We sell gadgets online under our own brand and want a foldable camera quadcopter for first-time flyers, at the cheap end of the market.
Our returns come mostly from parcel damage, broken propellers and battery trouble.

1. Volume is 200,000 a year. Cost decides wherever safety does not.
2. The maker is a toy moulder with hand assembly. Moulds open in a straight line, with one side core at most. Assembly is by screwdriver, glue and soldering iron.
3. Folded, with its propellers on, it fits a pouch of 160 × 140 × 70 mm. It opens by hand, and the arms stay where they are put, in flight and in the pouch.
4. Flying weight is 150 g. It must never reach 250 g, the limit of the lightest drone class.
5. It flies for 12 minutes on one 3.7 V lithium cell at an average of 20 W. Top rotor speed is 9,000 rpm. It must hold its own in a light breeze.
6. It sends 1080p video to a phone over Wi-Fi. The pilot can turn the view from level to straight down in flight.
7. It holds its place over a floor indoors, and senses obstacles ahead, behind and at both sides.
8. The owner changes the battery without tools and cannot push it home the wrong way. The battery charges outside the craft, from 5 V, through the Micro-USB cable we already pack. It must refuse to charge below 0 °C or above 45 °C.
9. Folded in its gift box, it survives a 1 m parcel drop. The owner can replace a propeller with a small cross-head screwdriver.
10. It stands level on a floor, with the camera clear of the ground at every angle.
11. The pilot can tell front from back at dusk.

## Design

## What 12 minutes and 150 g ask for

The mass estimate is: shells and covers 38 g, arms 20, motors 30, blades 6, battery 46, main board 8, cameras and tilt drive 9, pod 5, screws and wiring 10. That makes 172 g, or 0.42 N per rotor in hover.

The flight takes 20 W × 0.2 h = 4 Wh. A bought 1.8 Ah pouch cell holds 6.7 Wh. With 80 % used it lasts 16 minutes. Full throttle draws 15 A, or 8.3 C, from a cell rated at 10 C.

## Getting four arms into the pouch

| Choice | Taken | Alternative | Why it loses |
|---|---|---|---|
| Arm levels | Front arms 21 mm above the rear ones | One level, folded side by side | Another 18.8 mm cup on each flank makes about 161 mm over the blades; the pouch has 140 |
| Propellers | Two hinged blades per motor | Rigid 138 mm rotors | Folded, they reach 244 mm lengthwise or 202 mm crosswise |
| Motors | Brushless, direct drive | Brushed with gears | Not settled: cheaper, but brushes and gears wear |
| Camera drive | Servo behind the camera, with gears | Servo on the tilt axis | 11.5 + 1.2 + 15 mm reaches x = 27.7, out through the hull's side at 21 |
| Battery latch | Tongue moulded on the pack | Separate catch and spring | Two more pieces to fit |

The rear arms fold forward by 120° under the cheeks of the nose. The front arms then fold back by 108° above them. Each beam lies 8 mm beside its pivot. A straight arm on the same rear pivot would put its cup about 6 mm into the hull.

Open, the rotors on one side are 147 mm apart, which leaves 9 mm between the blade circles. The rear arms stand on 9 mm feet and the front ones on 30 mm legs.

## Hinges that must hold at full throttle

At 3.7 V, full thrust is estimated at twice the weight, or 0.84 N per rotor. At 85 mm that is 72 mN m on the hinge, less about 10 for the weight of arm and motor. On a full cell the remaining 62 rises to about 75. A single-wave washer lifts the arm's ring with 16 N against ribs that reach 5.7 mm from the axis: 91 mN m, a fifth over, as the thrust is only estimated. But 0.05 mm more height at the washer costs 16/0.3 × 0.05 = 2.7 N, and nearly all of that margin: the tolerances of shells, ring and shim must be added up, and a taller, softer washer chosen if they come to more. With 11 N it would be 63, and the arms would tip up slightly on a full cell. The washer also takes out the end play, which a plain screw would do only while it stays tight.

A leaf spring presses on a stepped land round the ring. It is a 0.4 × 3 mm stainless strip on a 19.4 mm span, so 48EI/L³ gives 20 N/mm. Leaving the open seat lifts its nose 0.41 mm and adds 8 N. With 10 N of preload that bends the strip to 18 × 19.4/4/0.08 = 1,100 MPa, over the 965 MPa yield of full-hard 301, so a harder temper must be specified. The seat should hold about 35 mN m, still to be tested; the motor's reaction is 2.8 mN m/A × 4.2 A = 12 at most, in a throttle step. The ends of the slots in the lower shell are the stops.

## Rotors

The 1503 outrunners are bought. Hover takes about 5,900 rpm, and 9,000 rpm gives (9,000/5,900)² = 2.3 times the hover thrust. The motor gives 2.8 mN m/A × 3.6 A = 10 mN m, against a 9 mN m peak. Two 2 × 5 mm ball bearings carry each shaft.

A 0.75 g blade, with its centre about 35 mm out, pulls with 23 N at 9,000 rpm. Acting 1.2 mm above the bell, it bends the screw's 1.37 mm neck with about 110 MPa. Whether the C10C shoulder screws take that is not shown: the thread's notch, the tightening load and fatigue must be reckoned in, and a stronger steel chosen if need be. They leave the blade 0.15 mm of end play. A dry nylon patch locks each screw: thread locker would have to be renewed by the owner, and a screw put back dry without it can shed its blade. A new screw comes with each spare blade.

## A camera that looks straight down

The camera turns on moulded trunnions. A 20-tooth pinion drives a 32-tooth sector, so 90° of tilt uses 144° of the servo's 180°. The servo stalls at 20 mN m, which is 32 at the camera; I count on 10 there. A few grams within 10 mm of the axis need less than 1, plus the stiffness of the flat cable.

## Battery at the tail

The nose is heavy, so the cell ends 1.4 mm from the tail face. The centre of mass is still an estimated 7 mm ahead of the rotors' middle. The front pair therefore carries (73.5 + 7)/147 = 55 % of the weight, and usable thrust falls from 2.0 to 1.8 times the weight.

The pack slides into a tunnel. One bevelled edge passes a wedge in the door; any other way round, the pack stops there. A barb on its tongue drops 1.1 mm behind three ribs of the belly cover. The pack holds its own protection and charging boards, with a thermistor on the cell.

## A seam that follows the arms

The shells part just above the arms: at 16.3 mm from the ground at the rear, 37.3 at the front, with a ramp between. Every hinge slot is then open to the rim, needs no side core, and takes its arm from above.

| Pieces | Material | Process and what it asks |
|---|---|---|
| Shells, covers, tunnel, button, pod, camera halves, battery case and lid | ABS | Injection moulding; walls of 1.0 to 1.2 mm, drafted; one side core each in battery case and camera top |
| Arms | PA6-GF30 | Injection moulding; troughs open below, in two hands |
| Blades | PA6 | Injection moulding, gated at the hub, in two hands |
| Tail lens | PC | Injection moulding |
| Tilt gears | Acetal | Injection moulding |
| Detent springs | Stainless 301 | Stamped and formed |
| Blade screws | C10C steel, nickel-plated | Cold-headed, thread rolled, nylon patch added |
| Barometer foam | Open-cell foam | Die-cut |
| Four circuit boards | FR4 | Reflow soldering; leaded parts by hand |

At 200,000 a year the moulds are spread over enough craft. Motors, servo, cameras, video module, cell, connectors, LEDs, washers, shims and other screws are bought.

## Wires through a folding joint

Three leads run inside each arm, round the pivot and out through a window in the ring. A loop pays out the fold, and a sleeve keeps the pull off the soldered pads. The camera's flat cable has its own loop. The pod's lead is long enough to plug in with the top held 60 mm up.

## Assembly and service

1. Fit motors, leads and covers to the arms.
2. Lower camera and servo together, teeth in mesh.
3. Fit the rear arms and their springs, the tunnel, then the front arms and theirs.
4. Screw down the main board and solder the leads; add lamps and nose cover.
5. Close the top, with pod and button on it.
6. Turn the craft over; fit downward camera, video module and belly cover.
7. Fit the blades, then the battery.

A blade comes off with one screw. Changing a front arm means opening the body and unsoldering three leads. For a rear arm, the front arms and the tunnel have to come out first.

## Check against the brief

| Need | Verdict |
|---|---|
| 1. Cheap at volume | Not costed. Brushed motors are cheaper, and wear is no safety reason to refuse them: both drives must be priced, returns included, before the arm moulds are cut to fit either |
| 2. Moulds and assembly | Met; one side core at most. Springs, blade screws, foam and boards are ordered outside |
| 3. Pouch | Met: 139 × 123 × 60 mm, blades laid back by hand. Arm holding not shown: 91 mN m against 75 on a full cell, before height tolerances |
| 4. Weight | 150 g missed, at about 172 g; under 250 g met. A cell for just 12 minutes, 4/0.8 = 5 Wh, saves only some 9 g: will the buyer take 172 g? |
| 5. Flight | 16 minutes calculated, to be tested. 9,000 rpm expected only on a full cell, about 8,300 at 3.7 V. Breeze to be tested |
| 6. Video and view | 1080p camera and Wi-Fi module chosen, the picture on the phone to be tested; 90° of tilt met |
| 7. Sensing | Downward camera, barometer, four infrared emitters and one receiver; to be tested |
| 8. Battery | Change without tools and one-way fit met, by thumb latch and wedge. The charging board's Micro-USB socket is not in the model yet and must be added; cut-off at 0 and 45 °C to be tested |
| 9. Drop and propellers | Drop to be tested; a blade changes with the screwdriver alone, but its screw's strength is to be worked out and the hold of the patch tested |
| 10. Standing | Met; camera stays over 8 mm above the floor |
| 11. Front and back | Two white headlamps and a tail window, whose LED is not drawn and must be added; to be tested at dusk |

I accept these weak spots:

- The 16 N washers make folding stiffer.
- Charging at 0.3 A takes 1.8/0.3 = 6 hours or more.
- The picture is not stabilised.
- Without a ramp, a throttle step would draw 28 A for 0.1 s. That is more than the cell's 10 C, or 18 A, and the battery's protection may cut off from 31 A when hot. The craft would then fall, so the motor controllers ramp the throttle to keep each motor within 4.2 A. With 0.85 A for the rest, the cell gives 4 × 4.2 + 0.85 = 17.7 A at most. That is only 0.3 A under its limit: the controllers' current tolerance must be found, and the 4.2 A lowered to suit. How much slower the craft then answers gusts has to be tested.
- Pulling the battery is the only full isolation.

The throttle ramp is set in the motor controllers and has no shape in the model below. The craft can't be released without it.

design.py (build123d, millimetres) builds the pieces and their assembly, and ends with product, the parts list, where each made piece names the folder of its shop programs. Its other words: bodies: what moves as one, the first standing still; joins: how the copies of a body hold; joints: a tree, each at 0 in the pose drawn; after: joints that move first; holds_by: the pair that keeps a setting, or hand, or load; flexible: thin and springy; stops: copies that meet at the end of a range; couples: gears, screws, belts and cables; cables: drawn only; order: each copy with the way it comes from, and how far; show: about six seconds of the product at work; comes_out: pulls right out; bends: pressed aside as the other moves; limbs: a latch, tab or flap that bends as part of its piece; yearly: how many are made in a year; spec: the ratings, loads, sizes and flows of such a product; drives: what moves each axis; balances: it walks, flies, swims or balances. Part 1 of 3:

FILE: design.py
"""Folding brushless camera quadcopter. It stands level on its feet, nose toward -y, arms open."""
import math
from functools import cache

from build123d import *


# ---------------------------------------------------------------- mouldings and screws
WALL = 1.2
THIN = 1.0                      # lids and ribs
DRAFT, BOSS_DRAFT, RIB_DRAFT = 1.5, 1, 0.6
SHUT_OFF = 3.2                  # lean of an edge along which the halves of a mould shut on each other
LEAN = math.tan(math.radians(DRAFT))
SCREW_D, PILOT_D, CLEAR_D, WELL_D = 1.7, 1.35, 1.9, 3.6      # thread-forming screws
SMALL_D, SMALL_PILOT, SMALL_CLEAR = 1.4, 1.1, 1.7            # where only 3 mm of thread has room
BOSS_D, COLUMN_D, REGISTER, PILOT_DEPTH = 3.6, 5.7, 0.8, 4.6
LEAD_IN = 0.3                   # chamfer of posts, spigots and bores

# ---------------------------------------------------------------- arms and their hinges
ARM_LENGTH, ARM_OFFSET, ARM_WIDTH, ARM_HEIGHT, ARM_WALL, ARM_BEVEL = 85, 8, 10, 7, 1.0, 0.6
REAR_PIVOT, REAR_HEADING, REAR_FOLD = (24.7, 25.8), 29.5, 120
FRONT_PIVOT, FRONT_HEADING, FRONT_FOLD = (24, -38.4), -18, 108
FLOOR_Z, CHEEK_Z = 7.5, 28.5    # undersides of the hull and of the cheeks
ARM_GAP = 0.3                   # between an arm and each shell
SHIM_T, SHIM_D = 0.3, 9.5
WAVE_H, WAVE_BORE = 0.5, 5.8    # single-wave washer under the shim, crown up: 0.8 free, it lifts the ring against the upper shell with 16 N
WAVE_RECESS = WAVE_H + SHIM_T - ARM_GAP
REAR_Z, FRONT_Z = FLOOR_Z + WALL + ARM_GAP, CHEEK_Z + WALL + ARM_GAP
REAR_SEAM, FRONT_SEAM = REAR_Z + ARM_HEIGHT + ARM_GAP, FRONT_Z + ARM_HEIGHT + ARM_GAP
SEAM_RAMP = (8, -20)            # the seam of the shells climbs between these y
RING_R, SLEEVE_R, POST_D, POST_H, POST_PLAY = 6, 3.85, 5.4, 4, 0.2
THRUST_RIBS, THRUST_R = (-50, 0, 50), 5.7                    # ribs that bear on the ring, from the heading of the open arm
PIVOT_SEAT = {"rear": 1.3, "front": 0.1}                     # the screw's seat under the arm
PAD, PAD_T = [(17, 39.5, 1), (17, 7.5, 0.5), (18.5, 7.5, 0.5), (29.8, 20.3, 1.5), (29.8, 31.6, 1.5)], 1.2      # doubles the floor of each rear shoulder
BUTTRESS = [(16.4, 41.1), (25, 35.6), (23.9, 33.9), (16.4, 38.7)]            # behind the rear open stop
ARM_IN, ARM_OUT = ARM_OFFSET - ARM_WIDTH / 2, ARM_OFFSET + ARM_WIDTH / 2
NECK_IN, NECK_OUT = [(3, -2.5), (12.5, ARM_IN)], [(-3.4, 4.7), (7.2, ARM_OUT)]
FACET = [(24.4, ARM_IN + 0.8), (16.6, ARM_OUT - 0.6)]        # where the flat root ends
CROWN = [(ARM_IN - 0.3, 4.9), (ARM_IN + 1.3, 6.75), (ARM_OFFSET + 1.4, 6.75), (ARM_OUT + 0.3, 3.9)]
GUSSET = [(26, ARM_IN + 0.8), (13, 4.6), (7.5, 3.3), (4.5, 2.2)]      # inner face of the neck's thickened wall
LID_SCREWS = [(8.4, 8.6), (62, ARM_OFFSET)]
LID_SEAT, FOOT_H = 1.4, REAR_Z
LEG_H, LEG_D, LEG_TAPER, LEG_FLANGE = FRONT_Z, 4.2, 4, 0.6   # the front legs reach the ground from the higher arms
LEG_SCREW_R, LEG_SCREW_ANGLES = 6.4, (60, -60)
CUP_D, CUP_BORE, CUP_H, MOTOR_SEAT = 18.8, 16.4, 6.85, 3.9
CAM_RISE, CAM_H, DETENT_AT = 0.5, 3.2, 156                   # detent land on the ring, and where the spring's nose lies when open
CAM_STEPS = [(165.6, 257.9, CAM_RISE), (257, 268.4, 0.3)]    # from, to, height: its three edges hold open, front folded and rear folded
LEAF_T, LEAF_H, LEAF_HALF, LEAF_R, LEAF_ANGLE, LEAF_FLANK, LEAF_SEAT = 0.4, 3.0, 10.5, 1.6, 40, 0.45, 0.8
LEAF_LIFT, LEAF_FREE = 0.09, 6                               # the land's edge holds the nose off the ring; free, the nose is bent so many degrees further, for 0.5 of preload
LEAF_PLAY, LEAF_RAMP = 0.1, (0.45, 1)                        # room at each end; width and height of the seats' lead-in
SLEEVE_D, SLEEVE_L, REAR_SLEEVE, FRONT_SLEEVE = 2.8, 4.4, (17.6, 14.8, 22.8), (10.8, -32, 35)      # strain relief of the motor leads; where they enter it
LEAF_BUMP = (2 * LEAF_R + LEAF_T) * (1 - math.cos(math.radians(LEAF_ANGLE))) + LEAF_FLANK * math.sin(math.radians(LEAF_ANGLE))

# ---------------------------------------------------------------- motors and blades
BELL_D, MOTOR_H, BELL_TOP, BASE_D, BASE_H = 18, 10.4, 2.2, 16, 2
MOUNT_R, MOUNT_ANGLES = 5, (0, 120, 240)                     # 3 x M1.6 on a 10 mm circle
BLADE_PIVOT, HUB_D, HUB_H, END_PLAY = 5, 6, 2.4, 0.15
SHOULDER_D, HEAD_D, HEAD_H, THREAD_D, THREAD_PITCH, THREAD_L = 2.5, 4.6, 1.0, 1.6, 0.35, 2.2
BLADE_LAND, BLADE_BEVEL, BLADE_SECTIONS = 0.5, 0.15, 22      # height of the edges, and how far they lean in
BLADE = [  # radius, leading and trailing edge, then their heights over the bell and the thickness
    (1, 2.5, -2.5, 1.4, 1.0, 1.7), (4, 3.3, -3.3, 2.3, 0.6, 1.3), (8, 5.6, -4.9, 3.4, 0.5, 1.1), (12, 6.9, -7.4, 4.0, 0.4, 1.1),
    (19.5, 7.3, -9.8, 4.4, -0.6, 1.05), (29, 7.1, -10.4, 4.2, -0.5, 1.0), (39, 6.6, -9.9, 3.8, -0.1, 1.0),
    (48.5, 5.4, -7.9, 3.3, 0.6, 0.95), (56, 4.3, -5.5, 2.9, 1.2, 0.9), (64, 3.1, -2.6, 2.6, 1.7, 0.9)]

# ---------------------------------------------------------------- body
TAIL_Y, LAMP_FACE_Y, DECK_CROWN = 44, -76.8, 0.5
SPINE = [  # y, half width at the front seam's height, knuckle height, middle of the flank (x, z), deck half width, deck height
    (47, 14.8, 36.5, 14.2, 39.4, 12.9, 42.0), (42, 16.4, 36.3, 15.5, 39.4, 13.7, 42.3), (36.5, 18.1, 36.1, 16.5, 39.4, 14.1, 42.5),
    (29, 20.1, 35.8, 17.6, 39.3, 14.5, 42.7), (14, 21.7, 35.8, 18.7, 39.4, 15.1, 43.1), (-1.5, 22.1, 36.6, 19.2, 39.9, 15.8, 43.3),
    (-16.5, 22.4, 38.3, 19.6, 40.7, 16.6, 43.3), (-24, 23.8, 39.1, 20.2, 41.0, 16.9, 43.2), (-32, 27.8, 39.6, 21.2, 41.1, 17.1, 43.0),
    (-39.5, 30.3, 39.7, 21.0, 40.8, 17.2, 42.8), (-47, 31.5, 39.6, 20.2, 40.4, 17.0, 42.5), (-55, 32.1, 39.4, 19.8, 40.2, 16.6, 42.1),
    (-60, 31.6, 39.3, 19.6, 40.1, 16.4, 41.5), (-66, 30.4, 39.1, 19.6, 39.7, 16.2, 40.7), (-74, 28, 38.6, 19.6, 39.0, 16, 39.8)]
BARREL = [(-47, 30.2, 46.4), (-55, 31.6, 46.4), (-61, 32.1, 46.0), (-67, 32.1, 44.9), (-79, 31.1, 42.2)]      # y, outer side, crest
CHEEK = [(-12, 19.5, 0.7), (-16.5, 21.6, 0.7), (-20, 22.9, 0.7), *[(r[0], r[1], 0.7) for r in SPINE[7:12]], (-67, 32.1, 3.2), (-79, 31.1, 4.6)]
KEEL = [(-22, 22.4), (-32, 22), (-47, 21.6), (-79, 21.3)]    # the hull under the cheeks
SHOULDER = [(13, 34), (13, 7), (18.8, 7), (30.9, 20, 2), (30.8, 32.4, 2), (16.2, 41.9), (15.6, 38)]
SHOULDER_TOP, SHOULDER_SLOPE = 20.4, 9
EYE, EYE_TILT, EYE_HEADING, EYE_D, EYE_DEPTH = (25.4, -57.2, 43), 35, 60, 8.4, 0.65
NOSE_SEAM = [(15.5, -59.5), (34, -66.3)]
BROW = [(8.5, -68.3), (33, -84)]
VENT_EDGE, VENT_YS, VENT_Z, VENT_SLANT = [(15.3, 35.4), (16.8, 14.6)], (35.4, 28.6, 21.2, 13.4), 37.3, 0.65
BUTTON_Y, BUTTON_D, BUTTON_FLANGE, BUTTON_SEAT, BUTTON_TOP, BUTTON_TRAVEL = -7.5, 8.6, 10.4, 41.2, 43.5, 0.25
BUTTON_LIFT = 0.4                                            # room over its flange, so that no tolerance holds the switch pressed
LAMP_X, LAMP_Y = 23.3, -72.9                                 # 3 mm LED; y of the back of its flange
TAIL_LENS = (6.5, 41.6, 37.5)                                # window of the tail light: half width, front, sill
SHELL_SCREW, NOSE_SCREW = (26, -59), (26.4, -66.6)

# ---------------------------------------------------------------- obstacle pod
POD = [(13.7, -53.2, 1.8), (14.7, -30.8, 3), (12.2, -16.4, 1.8)]
POD_Z, POD_SEAM, POD_TOP, POD_RIDGE = 43.7, 49.6, 56, 7.2
POD_SCREWS = [(7, -48), (-7, -21.6)]
POD_PINS = [(-7, -48), (7, -21.6)]
DOME_Y, DOME_D = -30.6, 5.4                                  # the round head of the receiver
DOME_TOP, DOME_H, DOME_PITCH, DOME_HOLE = POD_TOP + 4, 7.6, 1.8, 0.8      # its eye stands above the roof
EMITTER_L, EMITTER_BEND = 8.6, 2.4                           # 5 mm LED, leads bent down behind the flange
EMITTERS = [((15.8, DOME_Y), 0), ((0, -14.8), 90), ((-15.8, DOME_Y), 180), ((0, -53.1), 270)]      # tip, heading
POD_BOARD, POD_BOARD_Z, POD_BOARD_T = (7.2, -44.6, -24.2), 45.6, 0.8       # half width, front, rear
POD_LEAD_Y, POD_PITCH, POD_HOLE = -38.5, 1.2, 0.6

# ---------------------------------------------------------------- camera and tilt drive
BAY_X, BAY_Y = 12.3, -62.5
TILT_Y, TILT_Z, TILT_RANGE = -71.3, 21.5, 90
CAMERA_HALF, CAMERA_FACE, CAMERA_R, LENS_D, TRUNNION_D = 11.5, -11.9, 7.3, 6, 4.6
CAMERA_SCREW = (0, 2)
SLOT_HALF, SLOT_Z = 2.28, TILT_Z - 2.4                       # the bottom of the trunnions' slots
MODULE, PINION_TEETH, SECTOR_TEETH, GEAR_X, GEAR_W, BACKLASH = 0.6, 20, 32, 14.3, 2.2, 0.2
SERVO_Y = TILT_Y + MODULE * (PINION_TEETH + SECTOR_TEETH) / 2
SERVO_X, SERVO_T, SERVO_TOP, SERVO_SHAFT, SERVO_FLAT = (-3, 12), 8.2, 25.6, 3.9, 1.6
FLEX_X = -6.5

PACK_HALF, PACK_Y, PACK_Z, PACK_H = 14.3, (-27.5, 44.5), FLOOR_Z + WALL, 17.7
PACK_KEY, PACK_LEAD_IN, PACK_PLAY = 2, 0.7, 0.3              # the bevelled left edge lets it in one way only; chamfer of its front and of the door
CELL, CELL_REAR = (25, 53, 14), 42.6                         # lithium pouch cell 142553; the case leaves it 1.6 to swell
PACK_BOARD, PACK_BOARD_Z, PACK_SCREWS = (12.9, -26.1, -11.2), 19.4, [(-10, -23.2), (-10, -14.1)]
CHARGER, CHARGER_Z, CHARGER_SCREWS = (-6, 12.9, -24.2, -11.9), 13.4, [(-3.6, -21.6), (-3.6, -15)]
CHARGE_LEADS, LEAD_HOLE = [(8.4, -22.7), (10.8, -22.7)], 0.7
CHARGE_LAMP, NTC_AT, NTC_PITCH, NTC_D, NTC_Z = (2.6, -13.9), (6, -13.3), 2, 2.4, 16.8
USB_Y, USB_HALF, CONTACT_X, CONTACT_Z = -17, 4.3, 3, 22.7
CONTACT, CONNECTOR_HALF = (0.8, 2.8), 2.3                    # section of a blade; half height of its housing
CELL_PAD, TAB_SLOT, SOCKET_PIN = (4.8, -12.8), (5.4, 1), (CONTACT_X, -24.1)      # slots for the cell's 4 x 0.2 tabs
TUNNEL_HALF, ROOF_Z, ROOF_T, TUNNEL_END, DECK_END = PACK_HALF + PACK_PLAY, PACK_Z + PACK_H + PACK_PLAY, 1.1, 34.5, -51
ROOF_WINDOWS, WALL_ARCHES, ARCH_Z = [(-23, 1), (5, 29)], [(-24, -2), (19, 28)], 21
TUNNEL_SCREWS, TUNNEL_JOINT = [(18.5, 4), (11.4, -42.5)], 13.6
CONNECTOR_SCREW, CONNECTOR_Z = (8.4, -31.2), CONTACT_Z - CONNECTOR_HALF
BOARD, BOARD_Z, BOARD_T = (16.5, -27, 33), 30, 1.0
BOARD_SCREWS = [(13.2, -13.8), (13.2, 10.4)]
SWITCH_H = 2.5
SOCKETS = {"Pod": (7, 0, -12.6), "Video": (4, -6, -18.3), "Servo": (3, 6, -18.3), "Lamp left": (2, -8, -23.7), "Lamp right": (2, 8, -23.7)}
SOCKET_H = 5
SUPPLY_PAD, PHASE_X, PHASE_YS = (2.6, -24), 14.6, {"front": (-6.2, -2.4, 1.4), "rear": (19, 22.8, 26.6)}
POWER_HOLE, PHASE_HOLE, ANTENNA_HOLE = 1.4, 0.8, 0.6
BAROMETER_AT, ANTENNA_AT = (-8.3, -10.6), (0.7, 31)
BELLY, BELLY_Z, BELLY_JOINT = (16.5, -54, 28.5), 1.5, 4.1
BELLY_SCREWS = [(11.5, -48.5), (11.5, 23.3)]
VIDEO, VIDEO_Z, VIDEO_SCREWS = (12, -12, 18), 4.2, [(9.5, -9.5), (-9.5, 15.5)]
FLOW_Y, CABLE_SLOT = -43, (-10, -3, -36.5, -30.5)
LATCH_HALF, LATCH_ROOT, LATCH_CATCH, LATCH_TIP = 6.5, 42.6, 25, 22.6       # the tongue under the pack: half width, then y of its root, barb and tip
LATCH_Z, LATCH_T, LATCH_BARB, LATCH_PLAY, LATCH_RIBS = 5.6, 1.4, 1.3, 0.2, (30.5, 32.7, 34.9)
SKID_Z = 0.5                                                 # the belly's skids guard the lens on uneven ground

# side, place, hand, angle of the bell's first screw, headings of the two blades
ROTORS = {"rear right": (1, "rear", "B", 119, (244, 271.5)), "front left": (-1, "front", "B", 38, (270, 266.5)),
          "rear left": (-1, "rear", "A", 89, (216.5, 270)), "front right": (1, "front", "A", 45, (173, 269.5))}
HINGES = {"rear": (REAR_PIVOT, REAR_Z, REAR_HEADING, REAR_FOLD), "front": (FRONT_PIVOT, FRONT_Z, FRONT_HEADING, FRONT_FOLD)}


# ================================================================ shapes that the pieces are built from
def polar(r, angle, centre=(0, 0)):
    return (centre[0] + r * math.cos(math.radians(angle)), centre[1] + r * math.sin(math.radians(angle)))


def both(points):
    """Each point and its mirror image across the centre plane."""
    return [(side * p[0], *p[1:]) for p in points for side in (1, -1)]


def symmetric(half):
    return [*half, *[(-p[0], *p[1:]) for p in reversed(half)]]


def rect(x0, x1, y0, y1, r=0):
    return [(x0, y0, r), (x1, y0, r), (x1, y1, r), (x0, y1, r)]


def outline(corners, inset=0.0, plane=Plane.XY, eased=False):
    """A closed wire through corners (x, y, radius), moved inward by inset. eased: each radius is the length of a soft blend instead."""
    if sum(a[0] * b[1] - a[1] * b[0] for a, b in zip(corners, [*corners[1:], corners[0]])) < 0:
        corners = corners[::-1]
    given, count, moved, edges = [Vector(c[0], c[1]) for c in corners], len(corners), [], []
    for i, p in enumerate(given):
        u, v = (p - given[i - 1]).normalized(), (given[(i + 1) % count] - p).normalized()
        half = math.atan2(u.cross(v).Z, u.dot(v)) / 2
        r = corners[i][2] if len(corners[i]) > 2 else 0
        back = r - inset * math.tan(half) if eased else (r - math.copysign(1, half) * inset) * abs(math.tan(half))
        moved.append((p + Vector(-u.Y - v.Y, u.X + v.X).normalized() * (inset / math.cos(half)), u, v, max(back, 0.15 if eased else 0.1 * abs(math.tan(half))) if r else 0))
    ends = []
    for i, (p, u, v, back) in enumerate(moved):
        fit = [min(1, 0.9 * (q - p).length / (back + other)) if back else 1 for q, _, _, other in (moved[i - 1], moved[(i + 1) % count])]
        ends.append((p - u * back * (fit[0] if eased else 1), p, p + v * back * (fit[1] if eased else 1), u, back))
    for i, (a, p, b, u, back) in enumerate(ends):
        if back:
            edges.append(Edge.make_bezier(a, p, b) if eased else Edge.make_tangent_arc(a, u, b))
        edges.append(Edge.make_line(b, ends[(i + 1) % count][0]))
    return plane.from_local_coords(Wire(edges))


def prism(corners, z0, z1, draft=0.0, inset=0.0):
    """The outline at z0, narrowing toward z1 by the draft; a negative draft widens it."""
    first = outline(corners, inset, Plane.XY.offset(z0))
    if not draft:
        return Solid.extrude(Face(first), (0, 0, z1 - z0))
    return Solid.make_loft([first, outline(corners, inset + abs(z1 - z0) * math.tan(math.radians(draft)), Plane.XY.offset(z1))], ruled=True)


def block(x0, x1, y0, y1, z0, z1, draft=0.0, r=0):
    return prism(rect(min(x0, x1), max(x0, x1), min(y0, y1), max(y0, y1), r), z0, z1, draft)


def rib(x0, x1, y0, y1, tip, root):
    return block(x0, x1, y0, y1, tip, root, -RIB_DRAFT)


def peg(at, d, z0, z1, draft=0.0):
    """A round of diameter d at z0, narrowing toward z1 by the draft."""
    plane, h = Plane((*at[:2], z0), x_dir=(1, 0, 0), z_dir=(0, 0, z1 - z0)), abs(z1 - z0)
    return Solid.make_cone(d / 2, d / 2 - h * math.tan(math.radians(draft)), h, plane) if draft else Solid.make_cylinder(d / 2, h, plane)


def rod(start, way, d, length):
    return Solid.make_cylinder(d / 2, length, Plane(start, z_dir=way))


def across(corners, x0=-60, x1=60, inset=0.0, eased=False):
    """A side view (y, z) drawn out along x."""
    return Solid.extrude(Face(outline(corners, inset, Plane.YZ.offset(x0), eased)), (x1 - x0, 0, 0))


def turned(corners):
    """A half section (r, z) turned about z."""
    return Solid.revolve(Face(outline(corners, 0, Plane.XZ)), 360, Axis.Z)


def stud(at, d, tip, root, draft):
    """A round of diameter d at its chamfered tip, widening toward the root by the draft."""
    swell = abs(root - tip) * math.tan(math.radians(draft))
    return Pos(*at) * turned([(0, tip), (d / 2 - LEAD_IN, tip), (d / 2, tip + math.copysign(LEAD_IN, root - tip)), (d / 2 + swell, root), (0, root)])


def mouth(at, d, face, way, lead=LEAD_IN):
    """The chamfer of a hole that leads from the face up (1) or down (-1)."""
    return peg(at, d + 2 * lead + 0.2, face - way * 0.1, face + way * (lead + 0.1), 45)


def pair(*shapes):
    return [copy for shape in shapes for copy in (shape, shape.mirror(Plane.YZ))]


def stations(rows, count):
    """Rows at even steps on smooth curves through the given ones, without overshoot."""
    steps = [b[0] - a[0] for a, b in zip(rows, rows[1:])]
    rates = [[(v - u) / h for u, v in zip(a, b)] for a, b, h in zip(rows, rows[1:], steps)]
    slopes = [rates[0], *([2 * p * q / (p + q) if p * q > 0 else 0 for p, q in zip(a, b)] for a, b in zip(rates, rates[1:])), rates[-1]]
    out = []
    for i in range(count):
        s = rows[0][0] + sum(steps) * i / (count - 1)
        k = max(j for j, h in enumerate(steps) if j == 0 or (s - rows[j][0]) / h >= 0)
        t, h = (s - rows[k][0]) / steps[k], steps[k]
        out.append([(1 + 2 * t) * (1 - t) ** 2 * a + t * (1 - t) ** 2 * h * p + t * t * (3 - 2 * t) * b + t * t * (t - 1) * h * q
                    for a, b, p, q in zip(rows[k], rows[k + 1], slopes[k], slopes[k + 1])])
    return out


def hull(sections, inset, ruled=False):
    """A loft along y through front views (y, corners)."""
    return Solid.make_loft([outline(corners, inset, Plane.XZ.offset(-y), eased=True) for y, corners in sections], ruled)


def boss(at, tip, root):
    return peg(at, BOSS_D, tip, root, -BOSS_DRAFT)


def pilot(at, tip, root, depth=PILOT_DEPTH, d=PILOT_D):
    way = math.copysign(1, root - tip)
    return peg(at, d, tip - way * 0.1, tip + way * depth)


def column(at, joint, root):
    """The pillar that a screw passes through; the boss of the other piece enters its tip."""
    return peg(at, COLUMN_D, joint - math.copysign(REGISTER, root - joint), root, -RIB_DRAFT)


def column_holes(at, joint, outside):
    way = math.copysign(1, outside - joint)
    return [peg(at, BOSS_D + 0.2, joint, joint - way * (REGISTER + 0.1), -5), peg(at, CLEAR_D, joint - way * 0.1, joint + way * 1.1),
            peg(at, WELL_D, joint + way * THIN, outside, -RIB_DRAFT)]


def seam_z(y):
    return REAR_SEAM + (FRONT_SEAM - REAR_SEAM) * min(1, max(0, (SEAM_RAMP[0] - y) / (SEAM_RAMP[0] - SEAM_RAMP[1])))


def past_seam(z):
    """All that lies between the seam of the shells and the height z."""
    return across([(90, REAR_SEAM), (SEAM_RAMP[0], REAR_SEAM), (SEAM_RAMP[1], FRONT_SEAM), (-120, FRONT_SEAM), (-120, z), (90, z)], -80, 80)


def arm_place(side, place, fold=0):
    (x, y), z, heading, _ = HINGES[place]
    heading += fold if place == "front" else -fold
    return Location((side * x, y, z), heading if side > 0 else 180 - heading)


def arm_point(side, place, x, y, z=0, fold=0):
    """A point of arm B, or its image on arm A, in the frame of the craft."""
    hand = 1 if (side > 0) == (place == "rear") else -1
    return tuple((arm_place(side, place, fold) * Pos(x, hand * y, z)).position)


def leaf_at(place):
    """The back of the right detent spring: x, y of its middle, z of its lower edge."""
    pivot, z, heading, _ = HINGES[place]
    nose = LEAF_R + LEAF_T
    x, y = polar(RING_R + nose + LEAF_LIFT, heading + (DETENT_AT if place == "rear" else -DETENT_AT), pivot)
    return x + nose - LEAF_BUMP - LEAF_T, y, z - ARM_GAP


def leaf_seats(place, root):
    """Two corner seats that bear the ends of the right detent spring. Their ramps bend it as it is pushed down beside the ring."""
    (x, y, z), (ramp, rise), tip = leaf_at(place), LEAF_RAMP, LEAF_HALF + LEAF_PLAY
    corner = [(x - 0.95, LEAF_HALF - LEAF_SEAT), (x - 0.05, LEAF_HALF - LEAF_SEAT), (x - 0.05, tip), (x + 1.2, tip), (x + 1.2, tip + 0.95), (x - 0.95, tip + 0.95)]
    top = z + LEAF_H + rise
    lead_in = prism(rect(x, x + 3, y - tip + 0.1, y + tip - 0.1), top - rise - 0.1, top + 0.1, -math.degrees(math.atan(ramp / rise)))
    return [prism([(u, y + end * v) for u, v in corner], top, root, -RIB_DRAFT) - lead_in for end in (1, -1)]


# ================================================================ upper shell and nose cover
def eye_plane(depth=0.0):
    normal = Vector(*polar(math.sin(math.radians(EYE_TILT)), EYE_HEADING), math.cos(math.radians(EYE_TILT)))
    return Plane(Vector(EYE) - normal * depth, x_dir=polar(1, EYE_HEADING - 90), z_dir=normal)


def over(plane, size=80):
    return plane.from_local_coords(block(-size, size, -size, size, 0, size))


def vent_corners(y0, y1):
    (xa, ya), (xb, yb) = VENT_EDGE
    edge = lambda y: xa + (xb - xa) * (y - ya) / (yb - ya)
    return [(edge(y1), y1), (edge(y1) + 8, y1 + 8 * VENT_SLANT), (edge(y0) + 8, y0 + 8 * VENT_SLANT * (y0 < VENT_YS[0])), (edge(y0), y0)]


def tail_plan():
    return symmetric([(40, -95), (40, TAIL_Y - 21), (13.4, TAIL_Y, 6)])


@cache
def upper_form(inset):
    """The outside of upper shell and nose cover as one solid, or what lies inset under it."""
    low = 12 - inset * 2
    creases = (0, 0) if inset else (1.3, 0.7)  # they are softened on the outside only
    spine = [(y, [*symmetric([(w + LEAN * (FRONT_SEAM - low), low), (w + LEAN * (FRONT_SEAM - knuckle), knuckle, creases[0]), (xm, zm, 2.2), (deck, top - DECK_CROWN, creases[1]),
                              (deck * 0.45, top, 6)])]) for y, w, knuckle, xm, zm, deck, top in stations(SPINE, 31)]
    barrel = [(y, [(BAY_X - LEAN * (FRONT_SEAM - 30), 30), (w + LEAN * (FRONT_SEAM - 30), 30), (w - LEAN * (top - FRONT_SEAM), top, 6.3), (19, top, 4.2), (BAY_X + 0.04, FRONT_SEAM + 1.2, 0.8)])
              for y, w, top in stations(BARREL, 9)]
    with BuildPart() as lamp:
        add(hull(barrel, inset))
        add(over(eye_plane(inset * 1.4)), mode=Mode.SUBTRACT)
        add(across([(LAMP_FACE_Y - 10 * LEAN, FRONT_SEAM - 10), (-40, FRONT_SEAM - 10), (-40, FRONT_SEAM + 15), (LAMP_FACE_Y + 15 * LEAN, FRONT_SEAM + 15)], inset=inset), mode=Mode.INTERSECT)
    with BuildPart() as shoulder:
        add(prism(SHOULDER, REAR_SEAM - 2, 24, DRAFT, inset - 2 * LEAN))
        add(over(Plane((21, 0, SHOULDER_TOP - inset), x_dir=(0, 1, 0), z_dir=(math.tan(math.radians(SHOULDER_SLOPE)), 0, 1))), mode=Mode.SUBTRACT)
    with BuildPart() as form:
        add(hull(spine, inset))
        add(prism(tail_plan(), REAR_SEAM - 8, 50, DRAFT, inset - 8 * LEAN), mode=Mode.INTERSECT)
        add(across([(TAIL_Y + 0.6, 35), (TAIL_Y - 1.1, 41.2, 3), (TAIL_Y - 8, 43.8), (TAIL_Y - 8, 50), (55, 50), (55, 35)], inset=-inset, eased=True), mode=Mode.SUBTRACT)
        add(prism(symmetric([BROW[1], (*BROW[0], 8)]), FRONT_SEAM - 30, 48, -DRAFT, 30 * LEAN - inset), mode=Mode.SUBTRACT)
        add(pair(lamp.part, shoulder.part))
        add(prism(symmetric([p[:2] for p in POD]), POD_Z - inset, 40 - inset, -DRAFT, 1.4 + inset))  # the pad under the pod
        if inset:
            add(pair(prism(vent_corners(VENT_YS[0], VENT_YS[-1]), VENT_Z - inset, 46, -DRAFT, -inset)), mode=Mode.SUBTRACT)
        else:  # three louvres on each flank
            add(pair(*[prism(vent_corners(a, b + THIN), VENT_Z, 46, -DRAFT) for a, b in zip(VENT_YS, VENT_YS[1:])]), mode=Mode.SUBTRACT)
    return form.part


@cache
def upper_skin():
    with BuildPart() as skin:
        add(upper_form(0))
        add(past_seam(0), mode=Mode.SUBTRACT)
        add(upper_form(WALL), mode=Mode.SUBTRACT)
    return skin.part


def nose_side(gap):
    """All that lies ahead of the seam of the nose cover."""
    return prism(symmetric([(NOSE_SEAM[1][0], -95), NOSE_SEAM[1], (*NOSE_SEAM[0], 6)]), FRONT_SEAM - 1, 50, -1, gap)


def battery_door():
    lintel = TAIL_Y - (ROOF_Z - REAR_SEAM) * LEAN - PACK_LEAD_IN
    flared = across([(TUNNEL_END - 2, 9), (TUNNEL_END - 2, ROOF_Z), (lintel, ROOF_Z), (lintel + 1.5, ROOF_Z + 1.5), (52, ROOF_Z + 1.5), (52, 9)])
    return block(-TUNNEL_HALF - 0.1, TUNNEL_HALF + 0.1, TUNNEL_END, 50, ROOF_Z + 2, 10, -SHUT_OFF) & flared


def tail_window():
    half, front, sill = TAIL_LENS
    return block(-half, half, front, 46, sill, 44, -SHUT_OFF)


def make_tail_lens():
    half, front, sill = TAIL_LENS
    with BuildPart() as lens:
        add(block(0.05 - half, half - 0.05, front + 0.05, 46, sill, 44))
        add(upper_form(0), mode=Mode.INTERSECT)
    return lens.part


def pod_lead_hole(z0, z1):
    return block(-4.6, 4.6, POD_LEAD_Y - 1.6, POD_LEAD_Y + 2.6, z0, z1, r=1)


def lamp_hole():
    return rod((LAMP_X, LAMP_FACE_Y - 1, FRONT_SEAM), (0, 1, 0), 3.1, 4)


def make_upper_shell():
    with BuildPart() as dish:  # the dummy rear sensor on each hump
        with BuildSketch(Plane.XY.offset(38)):
            with Locations(Location(EYE[:2], EYE_HEADING)):
                Ellipse(EYE_D / 2 * math.cos(math.radians(EYE_TILT)), EYE_D / 2)
        extrude(amount=10)
        add(over(eye_plane(EYE_DEPTH)), mode=Mode.INTERSECT)
    with BuildPart() as shell:
        add(upper_skin())
        add(nose_side(-0.05), mode=Mode.SUBTRACT)
        add([battery_door(), tail_window(), *pair(dish.part)], mode=Mode.SUBTRACT)
        for pivot, z, heading, _ in HINGES.values():  # upper halves of the hinge posts, with the collar and ribs that the ring bears on
            top = z + (9.9 if z == FRONT_Z else 10.2)
            ribs = [Location(pivot, heading + a) * rib(3, THRUST_R, -THIN / 2, THIN / 2, z + ARM_HEIGHT, top + 1) for a in THRUST_RIBS]
            add(pair(stud(pivot, 3.25, z + POST_H - REGISTER, z + POST_H + 0.2, DRAFT), stud(pivot, POST_D - 0.2, z + POST_H + 0.1, z + 7.4, RIB_DRAFT),
                     peg(pivot, 7, z + ARM_HEIGHT, top, -2 * DRAFT), *[r & upper_form(WALL / 2) for r in ribs]))
            add(pair(pilot(pivot, z + POST_H - REGISTER, top, 5.3)), mode=Mode.SUBTRACT)
        add(pair(boss(SHELL_SCREW, FRONT_SEAM - REGISTER, 43.2) - over(eye_plane(1.1))))
        add(pair(pilot(SHELL_SCREW, FRONT_SEAM - REGISTER, 50)), mode=Mode.SUBTRACT)
        x, y, z = leaf_at("front")  # ribs that keep the front detent springs down
        add(pair(rib(x - 1.2, x + 0.8, y - LEAF_HALF + 1.7, y - LEAF_HALF + 2.7, z + LEAF_H + 0.25, 41.5)))
        add(peg((0, BUTTON_Y), BUTTON_D + 2.6, BUTTON_SEAT, 42.7))
        add([peg((0, BUTTON_Y), BUTTON_D + 0.5, 40, 45), pod_lead_hole(40, 45)], mode=Mode.SUBTRACT)
        add([peg(at, CLEAR_D, 41, 45) for at in POD_SCREWS] + [peg(at, 2.2, 41, 45) for at in POD_PINS], mode=Mode.SUBTRACT)
    return shell.part


def make_nose_cover():
    with BuildPart() as cover:
        add(upper_skin())
        add(nose_side(0.1), mode=Mode.INTERSECT)
        add(pair(boss(NOSE_SCREW, FRONT_SEAM - REGISTER, 46) & upper_form(WALL / 2)))
        add(pair(pilot(NOSE_SCREW, FRONT_SEAM - REGISTER, 50), lamp_hole()), mode=Mode.SUBTRACT)
        # tongues that close the trunnion slots
        tip = TILT_Z + TRUNNION_D / 2 + 0.15
        tongue = block(BAY_X + 0.15, BAY_X + 1.07, TILT_Y - 5, TILT_Y + 5, tip, 42, -0.52) & block(0, 30, TILT_Y - SLOT_HALF, TILT_Y + SLOT_HALF, tip, 42, -SHUT_OFF)
        add(pair(tongue - (past_seam(50) - upper_form(WALL / 2))))
    return cover.part


# ================================================================ lower shell, belly cover, battery tunnel
@cache
def lower_form(inset):
    top = FRONT_SEAM + 3 + inset * 2
    rows = [(y, w + 2 * LEAN * (FRONT_SEAM - seam_z(y))) for y, w, *_ in SPINE[:7]] + KEEL

    def section(w, floor, bevel):
        side = w - LEAN * (FRONT_SEAM - floor - bevel)
        return symmetric([(side - bevel - 3, floor - 3), (side, floor + bevel, bevel * 0.7 + 0.2), (w + LEAN * (top - FRONT_SEAM), top)])

    with BuildPart() as cheeks:
        add(hull([(y, section(w, CHEEK_Z, bevel)) for y, w, bevel in stations(CHEEK, 19)], inset))
        add(block(-40, 40, -90, 0, 20, CHEEK_Z + inset), mode=Mode.SUBTRACT)
    with BuildPart() as form:
        add(hull([(y, section(w, FLOOR_Z, 3)) for y, w in stations(rows, 26)], inset))
        add(prism(tail_plan(), REAR_SEAM + 30, 0, DRAFT, inset - 30 * LEAN), mode=Mode.INTERSECT)
        add(pair(prism(SHOULDER, REAR_SEAM + 2, 5, DRAFT, inset - 2 * LEAN)))
        add(block(-40, 40, -90, 60, -1, FLOOR_Z + inset), mode=Mode.SUBTRACT)
        add(cheeks.part)
        add(across([(LAMP_FACE_Y - 10 * LEAN, FRONT_SEAM + 10), (60, FRONT_SEAM + 10), (60, 0), (LAMP_FACE_Y + FRONT_SEAM * LEAN, 0)], inset=inset), mode=Mode.INTERSECT)
        add(prism(rect(-BAY_X, BAY_X, -90, BAY_Y, 1.5), FRONT_SEAM + 10, 0, -1, 10 * math.tan(math.radians(1)) - inset), mode=Mode.SUBTRACT)
    return form.part


def arm_slot(place):
    """The gap that the right arm swings in. Its two ends are the open and the folded stop."""
    _, z, _, fold = HINGES[place]
    opened = [arm_point(1, place, *p)[:2] for p in (*NECK_OUT, (24, ARM_OUT))]
    folded = [arm_point(1, place, *p, fold=fold)[:2] for p in ((24, ARM_IN), *NECK_IN[::-1])]
    return prism([*opened, arm_point(1, place, 34, ARM_OFFSET, fold=fold / 2)[:2], *folded], z - ARM_GAP, z + 9, -SHUT_OFF, -0.01)


def lower_notches():
    """All that is open to the rim of the lower shell."""
    rim = SLOT_HALF + (FRONT_SEAM + 1 - SLOT_Z) * math.tan(math.radians(SHUT_OFF))
    trunnion = across([(TILT_Y - rim, FRONT_SEAM + 1), (TILT_Y - SLOT_HALF, SLOT_Z, 2.35), (TILT_Y + SLOT_HALF, SLOT_Z, 2.35), (TILT_Y + rim, FRONT_SEAM + 1)], BAY_X - 0.6, GEAR_X + 1)
    return [*pair(arm_slot("rear"), arm_slot("front"), trunnion), block(FLEX_X - 3.2, FLEX_X + 3.2, BAY_Y - 0.6, BAY_Y + 2.2, 17, FRONT_SEAM + 1, -SHUT_OFF),
            block(-TUNNEL_HALF - 0.2, TUNNEL_HALF + 0.2, TUNNEL_END, 50, PACK_Z, REAR_SEAM + 1, -SHUT_OFF), *door_sill()]


def door_sill():
    """The floor's lead-in, and its notch for the pack's latch."""
    edge = TAIL_Y - (REAR_SEAM - PACK_Z) * LEAN - PACK_LEAD_IN
    return [across([(edge - 0.5, PACK_Z + 0.5), (edge + 1, PACK_Z - 1), (edge + 3, PACK_Z - 1), (edge + 3.2, PACK_Z + 0.5)], -TUNNEL_HALF, TUNNEL_HALF),
            block(-LATCH_HALF - 0.5, LATCH_HALF + 0.5, LATCH_TIP - 0.6, 50, FLOOR_Z, PACK_Z + 0.5, -SHUT_OFF, 1)]


def key_plane(depth):
    """The bevel of the pack's lower left edge, or what lies that deep inside it. Its normal points out of the pack."""
    normal = Vector(-1, 0, -1).normalized()
    return Plane(Vector(PACK_KEY - PACK_HALF, 0, PACK_Z) - normal * depth, x_dir=(0, 1, 0), z_dir=normal)


def make_lower_shell():
    joint, inside = FRONT_SEAM - REGISTER, PACK_Z - 0.4
    with BuildPart() as shell:
        add(lower_form(0))
        add(past_seam(60), mode=Mode.SUBTRACT)
        add(lower_form(WALL), mode=Mode.SUBTRACT)
        add(pair(prism(BUTTRESS, REAR_SEAM, inside, -RIB_DRAFT), prism(PAD, FLOOR_Z - PAD_T, FLOOR_Z + 0.3)))
        add(lower_notches(), mode=Mode.SUBTRACT)
        for place, (pivot, z, _, _) in HINGES.items():  # hinge posts
            add(pair(stud(pivot, POST_D - 0.1, z + POST_H, z - ARM_GAP - 0.4, RIB_DRAFT)))
            add(pair(peg(pivot, 3.5, z - PIVOT_SEAT[place], z - 3), peg(pivot, CLEAR_D, z - PIVOT_SEAT[place], z + POST_H, -BOSS_DRAFT), peg(pivot, 3.45, z + POST_H - REGISTER, z + POST_H + 1),
                     mouth(pivot, 3.45, z + POST_H, -1, 0.15)), mode=Mode.SUBTRACT)
        x, y = FRONT_PIVOT  # a rib under the inner edge of each front wave washer
        add(pair(rib(x - SHIM_D / 2, x - 2.9, y - THIN / 2, y + THIN / 2, FRONT_Z - ARM_GAP, inside) & lower_form(WALL / 2)))
        add(pair(*leaf_seats("rear", inside)))
        add(pair(*[column(at, joint, CHEEK_Z + 0.7) & lower_form(WALL / 2) for at in (SHELL_SCREW, NOSE_SCREW)]))
        add(pair(*[hole for at in (SHELL_SCREW, NOSE_SCREW) for hole in column_holes(at, joint, CHEEK_Z - 1)]), mode=Mode.SUBTRACT)
        add(pair(rib(LAMP_X - 2.7, LAMP_X + 2.7, LAMP_FACE_Y + 0.7, LAMP_Y - 1.1, FRONT_SEAM, CHEEK_Z + 0.7)))
        add(pair(lamp_hole()), mode=Mode.SUBTRACT)
        # seats for the tunnel and the servo
        add(pair(*[boss(at, TUNNEL_JOINT, inside) & lower_form(WALL / 2) for at in TUNNEL_SCREWS]))
        add(pair(*[pilot(at, TUNNEL_JOINT, 0) for at in TUNNEL_SCREWS]), mode=Mode.SUBTRACT)
        servo = rect(SERVO_X[0], SERVO_X[1], SERVO_Y - SERVO_T / 2, SERVO_Y + SERVO_T / 2)
        add(prism(servo, 14, inside, -RIB_DRAFT, -1.15) - prism(servo, PACK_Z, 15, -RIB_DRAFT, -0.1))
        # under the floor: video module, flow camera and belly cover
        add([boss(at, VIDEO_Z + 0.8, FLOOR_Z + 0.4) for at in VIDEO_SCREWS] + [boss(at, BELLY_JOINT, FLOOR_Z + 0.4) for at in both(BELLY_SCREWS)])
        add([peg(at, d, 3, PACK_Z + 0.1) for d, places in ((SMALL_PILOT, VIDEO_SCREWS), (PILOT_D, both(BELLY_SCREWS))) for at in places], mode=Mode.SUBTRACT)
        add(block(-5.1, 5.1, FLOW_Y - 5.1, FLOW_Y + 5.1, FLOOR_Z - 1.2, FLOOR_Z + 0.3) - block(-4.1, 4.1, FLOW_Y - 4.1, FLOW_Y + 6, 5, FLOOR_Z))
        add(block(*CABLE_SLOT, 6, 10, r=1), mode=Mode.SUBTRACT)
        # the wedge in the door that refuses a pack turned over or round
        add(rib(-TUNNEL_HALF - 0.8, PACK_KEY - PACK_HALF, TAIL_Y - 6, TAIL_Y - 2, PACK_Z + PACK_KEY, inside) & over(key_plane(-PACK_PLAY)) & lower_form(WALL / 2))
    return shell.part


def belly_form(inset):
    half, front, rear = BELLY
    return prism(rect(-half, half, front, rear, 5), FLOOR_Z + inset, BELLY_Z + inset, 14, inset * 0.8)


def belly_notch():
    """The pack's latch lies in it."""
    return block(-LATCH_HALF - 0.5, LATCH_HALF + 0.5, LATCH_CATCH - 1, BELLY[2] + 2, LATCH_Z - LATCH_PLAY, FLOOR_Z + 1, -SHUT_OFF)


def make_belly_cover():
    joint = BELLY_JOINT
    with BuildPart() as cover:
        add(belly_form(0))
        fillet(cover.edges().group_by(Axis.Z)[0], 1.2)
        add(belly_form(1.1), mode=Mode.SUBTRACT)
        add([column(at, joint, BELLY_Z + 0.5) for at in both(BELLY_SCREWS)])
        add([hole for at in both(BELLY_SCREWS) for hole in column_holes(at, joint, BELLY_Z - 1)], mode=Mode.SUBTRACT)
        add(pair(*[block(12, 13.1, y - 4, y + 4, SKID_Z, BELLY_Z + 0.3, -3, 0.5) for y in (-39, 14)]))
        # three ribs catch the barb of the latch
        add([rib(x - THIN / 2, x + THIN / 2, LATCH_CATCH + LATCH_PLAY, BELLY[2], LATCH_Z, BELLY_Z) & belly_form(0.55) for x in (-4.5, 0, 4.5)])
        add(belly_notch(), mode=Mode.SUBTRACT)
        with BuildSketch(Plane.XY.offset(BELLY_Z - 1)):
            with Locations((0, 2)):
                with GridLocations(1, 4.5, 1, 6):
                    SlotOverall(17, 1.6)
            with Locations((0, FLOW_Y)):
                Circle(LENS_D / 2 + 0.2)
        extrude(amount=3, mode=Mode.SUBTRACT)
    return cover.part


def tunnel_room():
    return block(-TUNNEL_HALF, TUNNEL_HALF, PACK_Y[0] - 3, TUNNEL_END + 2, ROOF_Z, PACK_Z - 1, -RIB_DRAFT)


def before_mouth():
    """All that lies ahead of the tunnel's leaning rear end."""
    return block(-40, 40, -80, TUNNEL_END, PACK_Z - 2, 40, SHUT_OFF)


def tunnel_ears():
    """On the right wall, the screw lug, the finger over the rear detent spring and the fork for the rear motor's leads: reach, front, rear, underside, thickness."""
    (x, y), (leaf_x, leaf_y, leaf_z), (fork_x, fork_y, fork_z) = TUNNEL_SCREWS[0], leaf_at("rear"), REAR_SLEEVE
    return [(x + 2, y - 2.6, y + 2.6, TUNNEL_JOINT, THIN), (leaf_x + 0.6, leaf_y + 4.5, leaf_y + 7, leaf_z + LEAF_H + 0.25, THIN), (fork_x + 1.4, fork_y - 2.6, fork_y + 2.6, fork_z + 1.4, 2)]


def under_ears():
    """The room under each right ear and under the deck, and the height that it reaches. The wall has a pad where it meets each."""
    rooms = [*tunnel_ears(), (30, -80, PACK_Y[0] + 0.1, ROOF_Z, ROOF_T)]
    return [(block(TUNNEL_HALF + ROOF_T - 0.5, reach + 1, front, rear, z, PACK_Z - 1, -SHUT_OFF), z) for reach, front, rear, z, _ in rooms]


def tunnel_reliefs():
    """Arches that lighten the walls, and the chamfer that clears the tilt pinion."""
    arches = [block(TUNNEL_HALF - 1, TUNNEL_HALF + 2, *ys, ARCH_Z, PACK_Z - 1, -SHUT_OFF) for ys in WALL_ARCHES]
    return [*pair(*arches), across([(DECK_END + 0.9, ROOF_Z - 0.3), (DECK_END - 0.2, ROOF_Z + 0.8), (DECK_END - 0.3, ROOF_Z - 0.3)], GEAR_X - 1, GEAR_X + GEAR_W + 1)]


def sleeve_place(side, place):
    x, y, z = REAR_SLEEVE if place == "rear" else FRONT_SLEEVE
    return Location((side * x, y, z), (0, 0, 0) if place == "rear" else (-90, 0, 0))


def fork_slot(place):
    """The rear one opens outward, the front one upward."""
    r = SLEEVE_D / 2 + 0.03
    slot = prism([(-r, -r, r - 0.02), (3, -r), (3, r), (-r, r, r - 0.02)], 0, SLEEVE_L)
    return sleeve_place(1, place) * Rot(0, 0, 0 if place == "rear" else -90) * slot


def make_battery_tunnel():
    top, side, (ear, well) = ROOF_Z + ROOF_T, TUNNEL_HALF + ROOF_T, TUNNEL_SCREWS
    with BuildPart() as tunnel:
        add(block(-side, side, PACK_Y[0] - 0.5, TUNNEL_END, top, PACK_Z, -RIB_DRAFT))
        add(pair(*[block(side - 0.5, reach, front, rear, z, z + thick) for reach, front, rear, z, thick in tunnel_ears()]))
        add(pair(*[room & block(side - 0.5, side + 0.45, PACK_Y[0] - 0.9, TUNNEL_END, z, PACK_Z, RIB_DRAFT) for room, z in under_ears()]))
        add(tunnel_room(), mode=Mode.SUBTRACT)
        add(before_mouth(), mode=Mode.INTERSECT)
        add(pair(rib(11, side + 0.35, PACK_Y[0] - 1.2, PACK_Y[0] - 0.23, PACK_Z, ROOF_Z + 0.3)))  # the battery's stop
        # the deck ahead of it holds the servo down and carries the front detent springs
        add(prism(symmetric([(18.6, DECK_END, 0.4), (18.6, PACK_Y[0] + 0.1, 0.4)]), ROOF_Z, top))
        add(block(SERVO_X[0] + 2, SERVO_X[1] - 2, SERVO_Y - 2, DECK_END + 2, ROOF_Z, top, r=1))
        add([rib(x - THIN / 2, x + THIN / 2, SERVO_Y - 1.5, SERVO_Y + 3, SERVO_TOP + 0.1, ROOF_Z + 0.3) for x in (SERVO_X[0] + 4, SERVO_X[1] - 4)])
        x, y, z = FRONT_SLEEVE
        add(pair(rib(x - 2.6, x + 2.6, y + 2, y + 3.6, z + 1.2, top - 0.3)))
        add(pair(fork_slot("rear"), fork_slot("front")), mode=Mode.SUBTRACT)
        add([block(-7.4, 7.4, -46.6, -35, ROOF_Z - 1, top + 1, r=1.5), *[block(-9, 9, *ys, ROOF_Z - 1, top + 1, r=2) for ys in ROOF_WINDOWS], *tunnel_reliefs()], mode=Mode.SUBTRACT)
        x, y, z = leaf_at("front")
        add(pair(*leaf_seats("front", top - 0.3), *[rib(x - 0.9, x + 1.15, y + end * (LEAF_HALF - LEAF_SEAT + 0.05), y + end * (LEAF_HALF + 0.5), z, top - 0.3) for end in (1, -1)]))
        # one rib struts the front seats against each other, and two tie the rear ones to the forks
        add([rib(0.5 - x, x - 0.5, y - LEAF_HALF - 0.5, y - LEAF_HALF + 0.45, z + LEAF_H / 2, top - 0.3),
             *pair(rib(FRONT_SLEEVE[0] + 2, x - 0.5, y + LEAF_HALF - 0.65, y + LEAF_HALF + 0.25, z + LEAF_H / 2, top - 0.3))])
        add(pair(column(well, TUNNEL_JOINT, top - 0.3)))
        add(pair(peg(ear, CLEAR_D, 12, 16), *column_holes(well, TUNNEL_JOINT, top + 1)), mode=Mode.SUBTRACT)
        add(pair(*[boss(at, BOARD_Z, top - 0.3) for at in BOARD_SCREWS], boss(CONNECTOR_SCREW, CONNECTOR_Z + THIN, ROOF_Z + 0.3)))
        add(pair(*[peg(at, SMALL_PILOT + 0.05, BOARD_Z + 0.1, ROOF_Z - 0.1, RIB_DRAFT) for at in BOARD_SCREWS], peg(CONNECTOR_SCREW, PILOT_D + 0.05, CONNECTOR_Z, top + 0.1, RIB_DRAFT)), mode=Mode.SUBTRACT)
    return tunnel.part


def make_power_button():
    stem, flange = BOARD_Z + BOARD_T + SWITCH_H, BUTTON_SEAT - BUTTON_LIFT
    with BuildPart() as button:
        add(turned([(0, stem), (1.0, stem), (1.15, BUTTON_TOP - 1.2), (3.2, BUTTON_TOP - 1.2), (3.25, flange - THIN), (BUTTON_FLANGE / 2, flange - THIN), (BUTTON_FLANGE / 2, flange),
                    (BUTTON_D / 2, flange), (BUTTON_D / 2, BUTTON_TOP, 0.3), (0, BUTTON_TOP)]))
        with BuildSketch(Plane.XY.offset(BUTTON_TOP)):  # the sunk on/off sign
            Circle(2.7)
            Circle(2.1, mode=Mode.SUBTRACT)
            with Locations((0, -2.4)):
                Rectangle(2.6, 2, mode=Mode.SUBTRACT)
            with Locations((0, -1)):
                Rectangle(0.6, 3.2)
        extrude(amount=-0.3, mode=Mode.SUBTRACT)
    return button.part


# ================================================================ arms
def arm_plan():
    return [NECK_IN[0], (*NECK_IN[1], 3), (ARM_LENGTH - 6, ARM_IN), (ARM_LENGTH - 6, ARM_OUT), (*NECK_OUT[1], 9), NECK_OUT[0]]

@cache
def arm_form(inset):
    """Ring, neck and beam of arm B, or the channel inside them."""
    low = -1 if inset else 0
    (xa, ya), (xb, yb) = FACET
    along = Vector(xb - xa, yb - ya).normalized()
    with BuildPart() as roof:
        add(block(-10, 40, -10, 20, -2, ARM_HEIGHT - inset))
        add(over(Plane(Vector(xa, ya, ARM_HEIGHT - inset), x_dir=along, z_dir=(along.Y * 0.6, -along.X * 0.6, 1))), mode=Mode.SUBTRACT)
        add(across([(ARM_IN - 3, -3), (ARM_IN - 3, 0), CROWN[0], (*CROWN[1], 1.6), (*CROWN[2], 3), CROWN[3], (ARM_OUT + 3, 1), (ARM_OUT + 3, -3)], 14, ARM_LENGTH, inset, eased=True))
    with BuildPart() as form:
        if inset:
            add(prism(arm_plan(), low, ARM_HEIGHT + 1, DRAFT, inset + low * LEAN))
        else:  # the edges of the flat root are bevelled
            edge = ARM_HEIGHT - ARM_BEVEL
            add(Solid.make_loft([outline(arm_plan(), d, Plane.XY.offset(z)) for z, d in ((0, 0), (edge, edge * LEAN), (edge + 1, edge * LEAN + 1))], ruled=True))
        add(peg((0, 0), 2 * (RING_R - inset - low * LEAN / 2), low, ARM_HEIGHT + 1, DRAFT / 2))
        add(roof.part, mode=Mode.INTERSECT)
    return form.part


def cup_pocket():
    return peg((ARM_LENGTH, ARM_OFFSET), CUP_BORE, MOTOR_SEAT, CUP_H + 1, -RIB_DRAFT)


def cup_underside():
    return peg((ARM_LENGTH, ARM_OFFSET), CUP_D - 2 * THIN, -1, MOTOR_SEAT - WALL, RIB_DRAFT)


def cup_window():
    return block(ARM_LENGTH - 11.5, ARM_LENGTH - 7.4, ARM_OFFSET - 2.2, ARM_OFFSET + 1.8, -1, 5.5, 2)


def ring_window():
    return prism([polar(SLEEVE_R + 0.5, 190), polar(8, 188), polar(8, 236), polar(SLEEVE_R + 0.5, 234)], CAM_H, ARM_HEIGHT + 1, -2)


def motor_holes():
    return [polar(MOUNT_R, a, (ARM_LENGTH, ARM_OFFSET)) for a in MOUNT_ANGLES]


def leg_screws():
    return [polar(LEG_SCREW_R, a, (ARM_LENGTH, ARM_OFFSET)) for a in LEG_SCREW_ANGLES]


def land(rise, start, end):
    """A step of the detent on the ring. Its top is chamfered, so that the spring's nose slides down on to it."""
    top = CAM_H - 0.3
    section = outline([(RING_R - 1, 0), (RING_R + rise, 0), (RING_R + rise, top - 2 * rise), (RING_R - 0.15, top + 0.3), (RING_R - 1, top + 0.3)], 0, Plane.XZ)
    return Rot(0, 0, start) * Solid.revolve(Face(section), end - start, Axis.Z)


@cache
def make_arm_b():
    motor, root_screw = (ARM_LENGTH, ARM_OFFSET), LID_SCREWS[0]
    with BuildPart() as arm:
        add(arm_form(0))
        add(peg(motor, CUP_D, 0, CUP_H, RIB_DRAFT))
        add([land(rise, start, end) for start, end, rise in CAM_STEPS])
        add([arm_form(ARM_WALL) - peg(motor, CUP_D - 0.1, MOTOR_SEAT - WALL, 9), cup_underside(), cup_pocket(), cup_window()], mode=Mode.SUBTRACT)
        add(peg((0, 0), 2 * SLEEVE_R, 0, ARM_HEIGHT - 0.5, -RIB_DRAFT))
        # where no lead runs, webs tie the sleeve to the ring and the neck, and the screw boss to the wall that meets the stop
        add(prism([(0, 0), polar(8, 244), polar(8, 280), polar(8, 320), (GUSSET[0][0], 0), *GUSSET, polar(SLEEVE_R - 0.3, 28)], 0, ARM_HEIGHT, -RIB_DRAFT) & arm_form(THIN / 2))
        add(prism([(root_screw[0], root_screw[1] - 0.7), (1, 9.9), (1, 11.3), (root_screw[0], root_screw[1] + 0.7)], LID_SEAT + THIN, ARM_HEIGHT, -RIB_DRAFT) & arm_form(THIN / 2))
        add([boss(at, LID_SEAT + THIN, 7) & arm_form(THIN / 2) for at in LID_SCREWS])
        for at, a in zip(leg_screws(), LEG_SCREW_ANGLES):  # bosses under the cup, on which foot or leg bears
            add(Location(at, a) * prism([(-1.6, -1.6, 1.5), (2.3, -1.6), (2.3, 1.6), (-1.6, 1.6, 1.5)], THIN, MOTOR_SEAT - 0.5, -RIB_DRAFT))
        add([peg((0, 0), POST_D + POST_PLAY, 0, ARM_HEIGHT + 1, RIB_DRAFT), peg((0, 0), SHIM_D + 0.7, -1, WAVE_RECESS), mouth((0, 0), POST_D + POST_PLAY, WAVE_RECESS, 1, 0.2),
             mouth((0, 0), POST_D, ARM_HEIGHT, -1), ring_window()], mode=Mode.SUBTRACT)
        add([peg(root_screw, SMALL_PILOT, 1, ARM_HEIGHT + 1), peg(root_screw, 1.5, ARM_HEIGHT - 0.4, ARM_HEIGHT + 1), pilot(LID_SCREWS[1], LID_SEAT + THIN, 9, 3.5, SMALL_PILOT)], mode=Mode.SUBTRACT)
        add([peg(motor, 5.2, 1, 5), *[peg(at, 1.8, 1, 5) for at in motor_holes()], *[peg(at, SMALL_PILOT, 0, 5) for at in leg_screws()]], mode=Mode.SUBTRACT)
    return arm.part


def make_arm_a():
    with BuildPart() as arm:
        add(make_arm_b())
        mirror(about=Plane.XZ, mode=Mode.REPLACE)
    return arm.part


def foot_form(inset):
    return peg((ARM_LENGTH + 1.5, ARM_OFFSET), 5 - 2 * inset, inset - FOOT_H, THIN - 0.2 + inset, -12)


def leg_form(inset):
    return peg((ARM_LENGTH, ARM_OFFSET), LEG_D - 2 * inset, inset - LEG_H, THIN - 0.2 + inset, -LEG_TAPER)


@cache
def cover_strip():
    """What closes the channel and the cup of arm B."""
    joint = LID_SEAT + THIN
    with BuildPart() as lid:
        add([prism(arm_plan(), 0, THIN, 0, ARM_WALL + 0.15), peg((ARM_LENGTH, ARM_OFFSET), CUP_D - 2 * THIN - 0.3, 0, THIN)])
        add(prism([(-8, -8), (GUSSET[0][0], -8), *[(x, y + 0.2) for x, y in GUSSET[:-1]], (4.5, 3.5), (4.5, 16), (-8, 16)], -1, 2), mode=Mode.SUBTRACT)
        add([peg(at, 5, joint, 0.5) for at in LID_SCREWS])
        add([hole for at in LID_SCREWS for hole in (peg(at, 3.1, LID_SEAT, -1), peg(at, SMALL_CLEAR, 0, joint + 1))], mode=Mode.SUBTRACT)
    return lid.part


def make_wire_cover_b():
    with BuildPart() as lid:
        add([cover_strip(), foot_form(0)])
        add(foot_form(THIN), mode=Mode.SUBTRACT)
    return lid.part


def make_wire_cover_a():
    with BuildPart() as lid:
        add(make_wire_cover_b())
        mirror(about=Plane.XZ, mode=Mode.REPLACE)
    return lid.part


def make_front_wire_cover_b():
    """Its flange bears on the rim of the cup, and two more screws hold the long leg."""
    with BuildPart() as lid:
        add([cover_strip(), peg((ARM_LENGTH, ARM_OFFSET), CUP_D - 0.4, -LEG_FLANGE, 0), leg_form(0)])
        add([leg_form(THIN), *[peg(at, SMALL_CLEAR, -1, 2) for at in leg_screws()]], mode=Mode.SUBTRACT)
    return lid.part


def make_front_wire_cover_a():
    with BuildPart() as lid:
        add(make_front_wire_cover_b())
        mirror(about=Plane.XZ, mode=Mode.REPLACE)
    return lid.part


def make_detent_spring():
    """As it sits with the arm open: its back lies on z = 0, its length along x, and the nose points up."""
    s, c, r = math.sin(math.radians(LEAF_ANGLE)), math.cos(math.radians(LEAF_ANGLE)), LEAF_R + LEAF_T / 2
    foot = 2 * r * s + LEAF_FLANK * c
    path = [(-LEAF_HALF, 0), (-foot, 0), (-foot + r * s, r * (1 - c)), (-r * s, LEAF_BUMP - r * (1 - c))]
    path = [(x, z + LEAF_T / 2) for x, z in symmetric(path)]
    with BuildPart() as leaf:
        with BuildSketch(Plane.XZ):
            with BuildLine():
                for i, (a, b) in enumerate(zip(path, path[1:])):
                    Line(a, b) if i % 2 == 0 else RadiusArc(a, b, r if i == 3 else -r)
                offset(amount=LEAF_T / 2, kind=Kind.INTERSECTION)
            make_face()
            Rectangle(2 * LEAF_HALF, 6, mode=Mode.INTERSECT)
        extrude(amount=LEAF_H / 2, both=True)
    return leaf.part


def make_lead_sleeve():
    """Its bore is drawn as three leads stretch it."""
    with BuildPart() as sleeve:
        Cylinder(SLEEVE_D / 2, SLEEVE_L, align=(Align.CENTER, Align.CENTER, Align.MIN))
        Hole(0.9)
    return sleeve.part
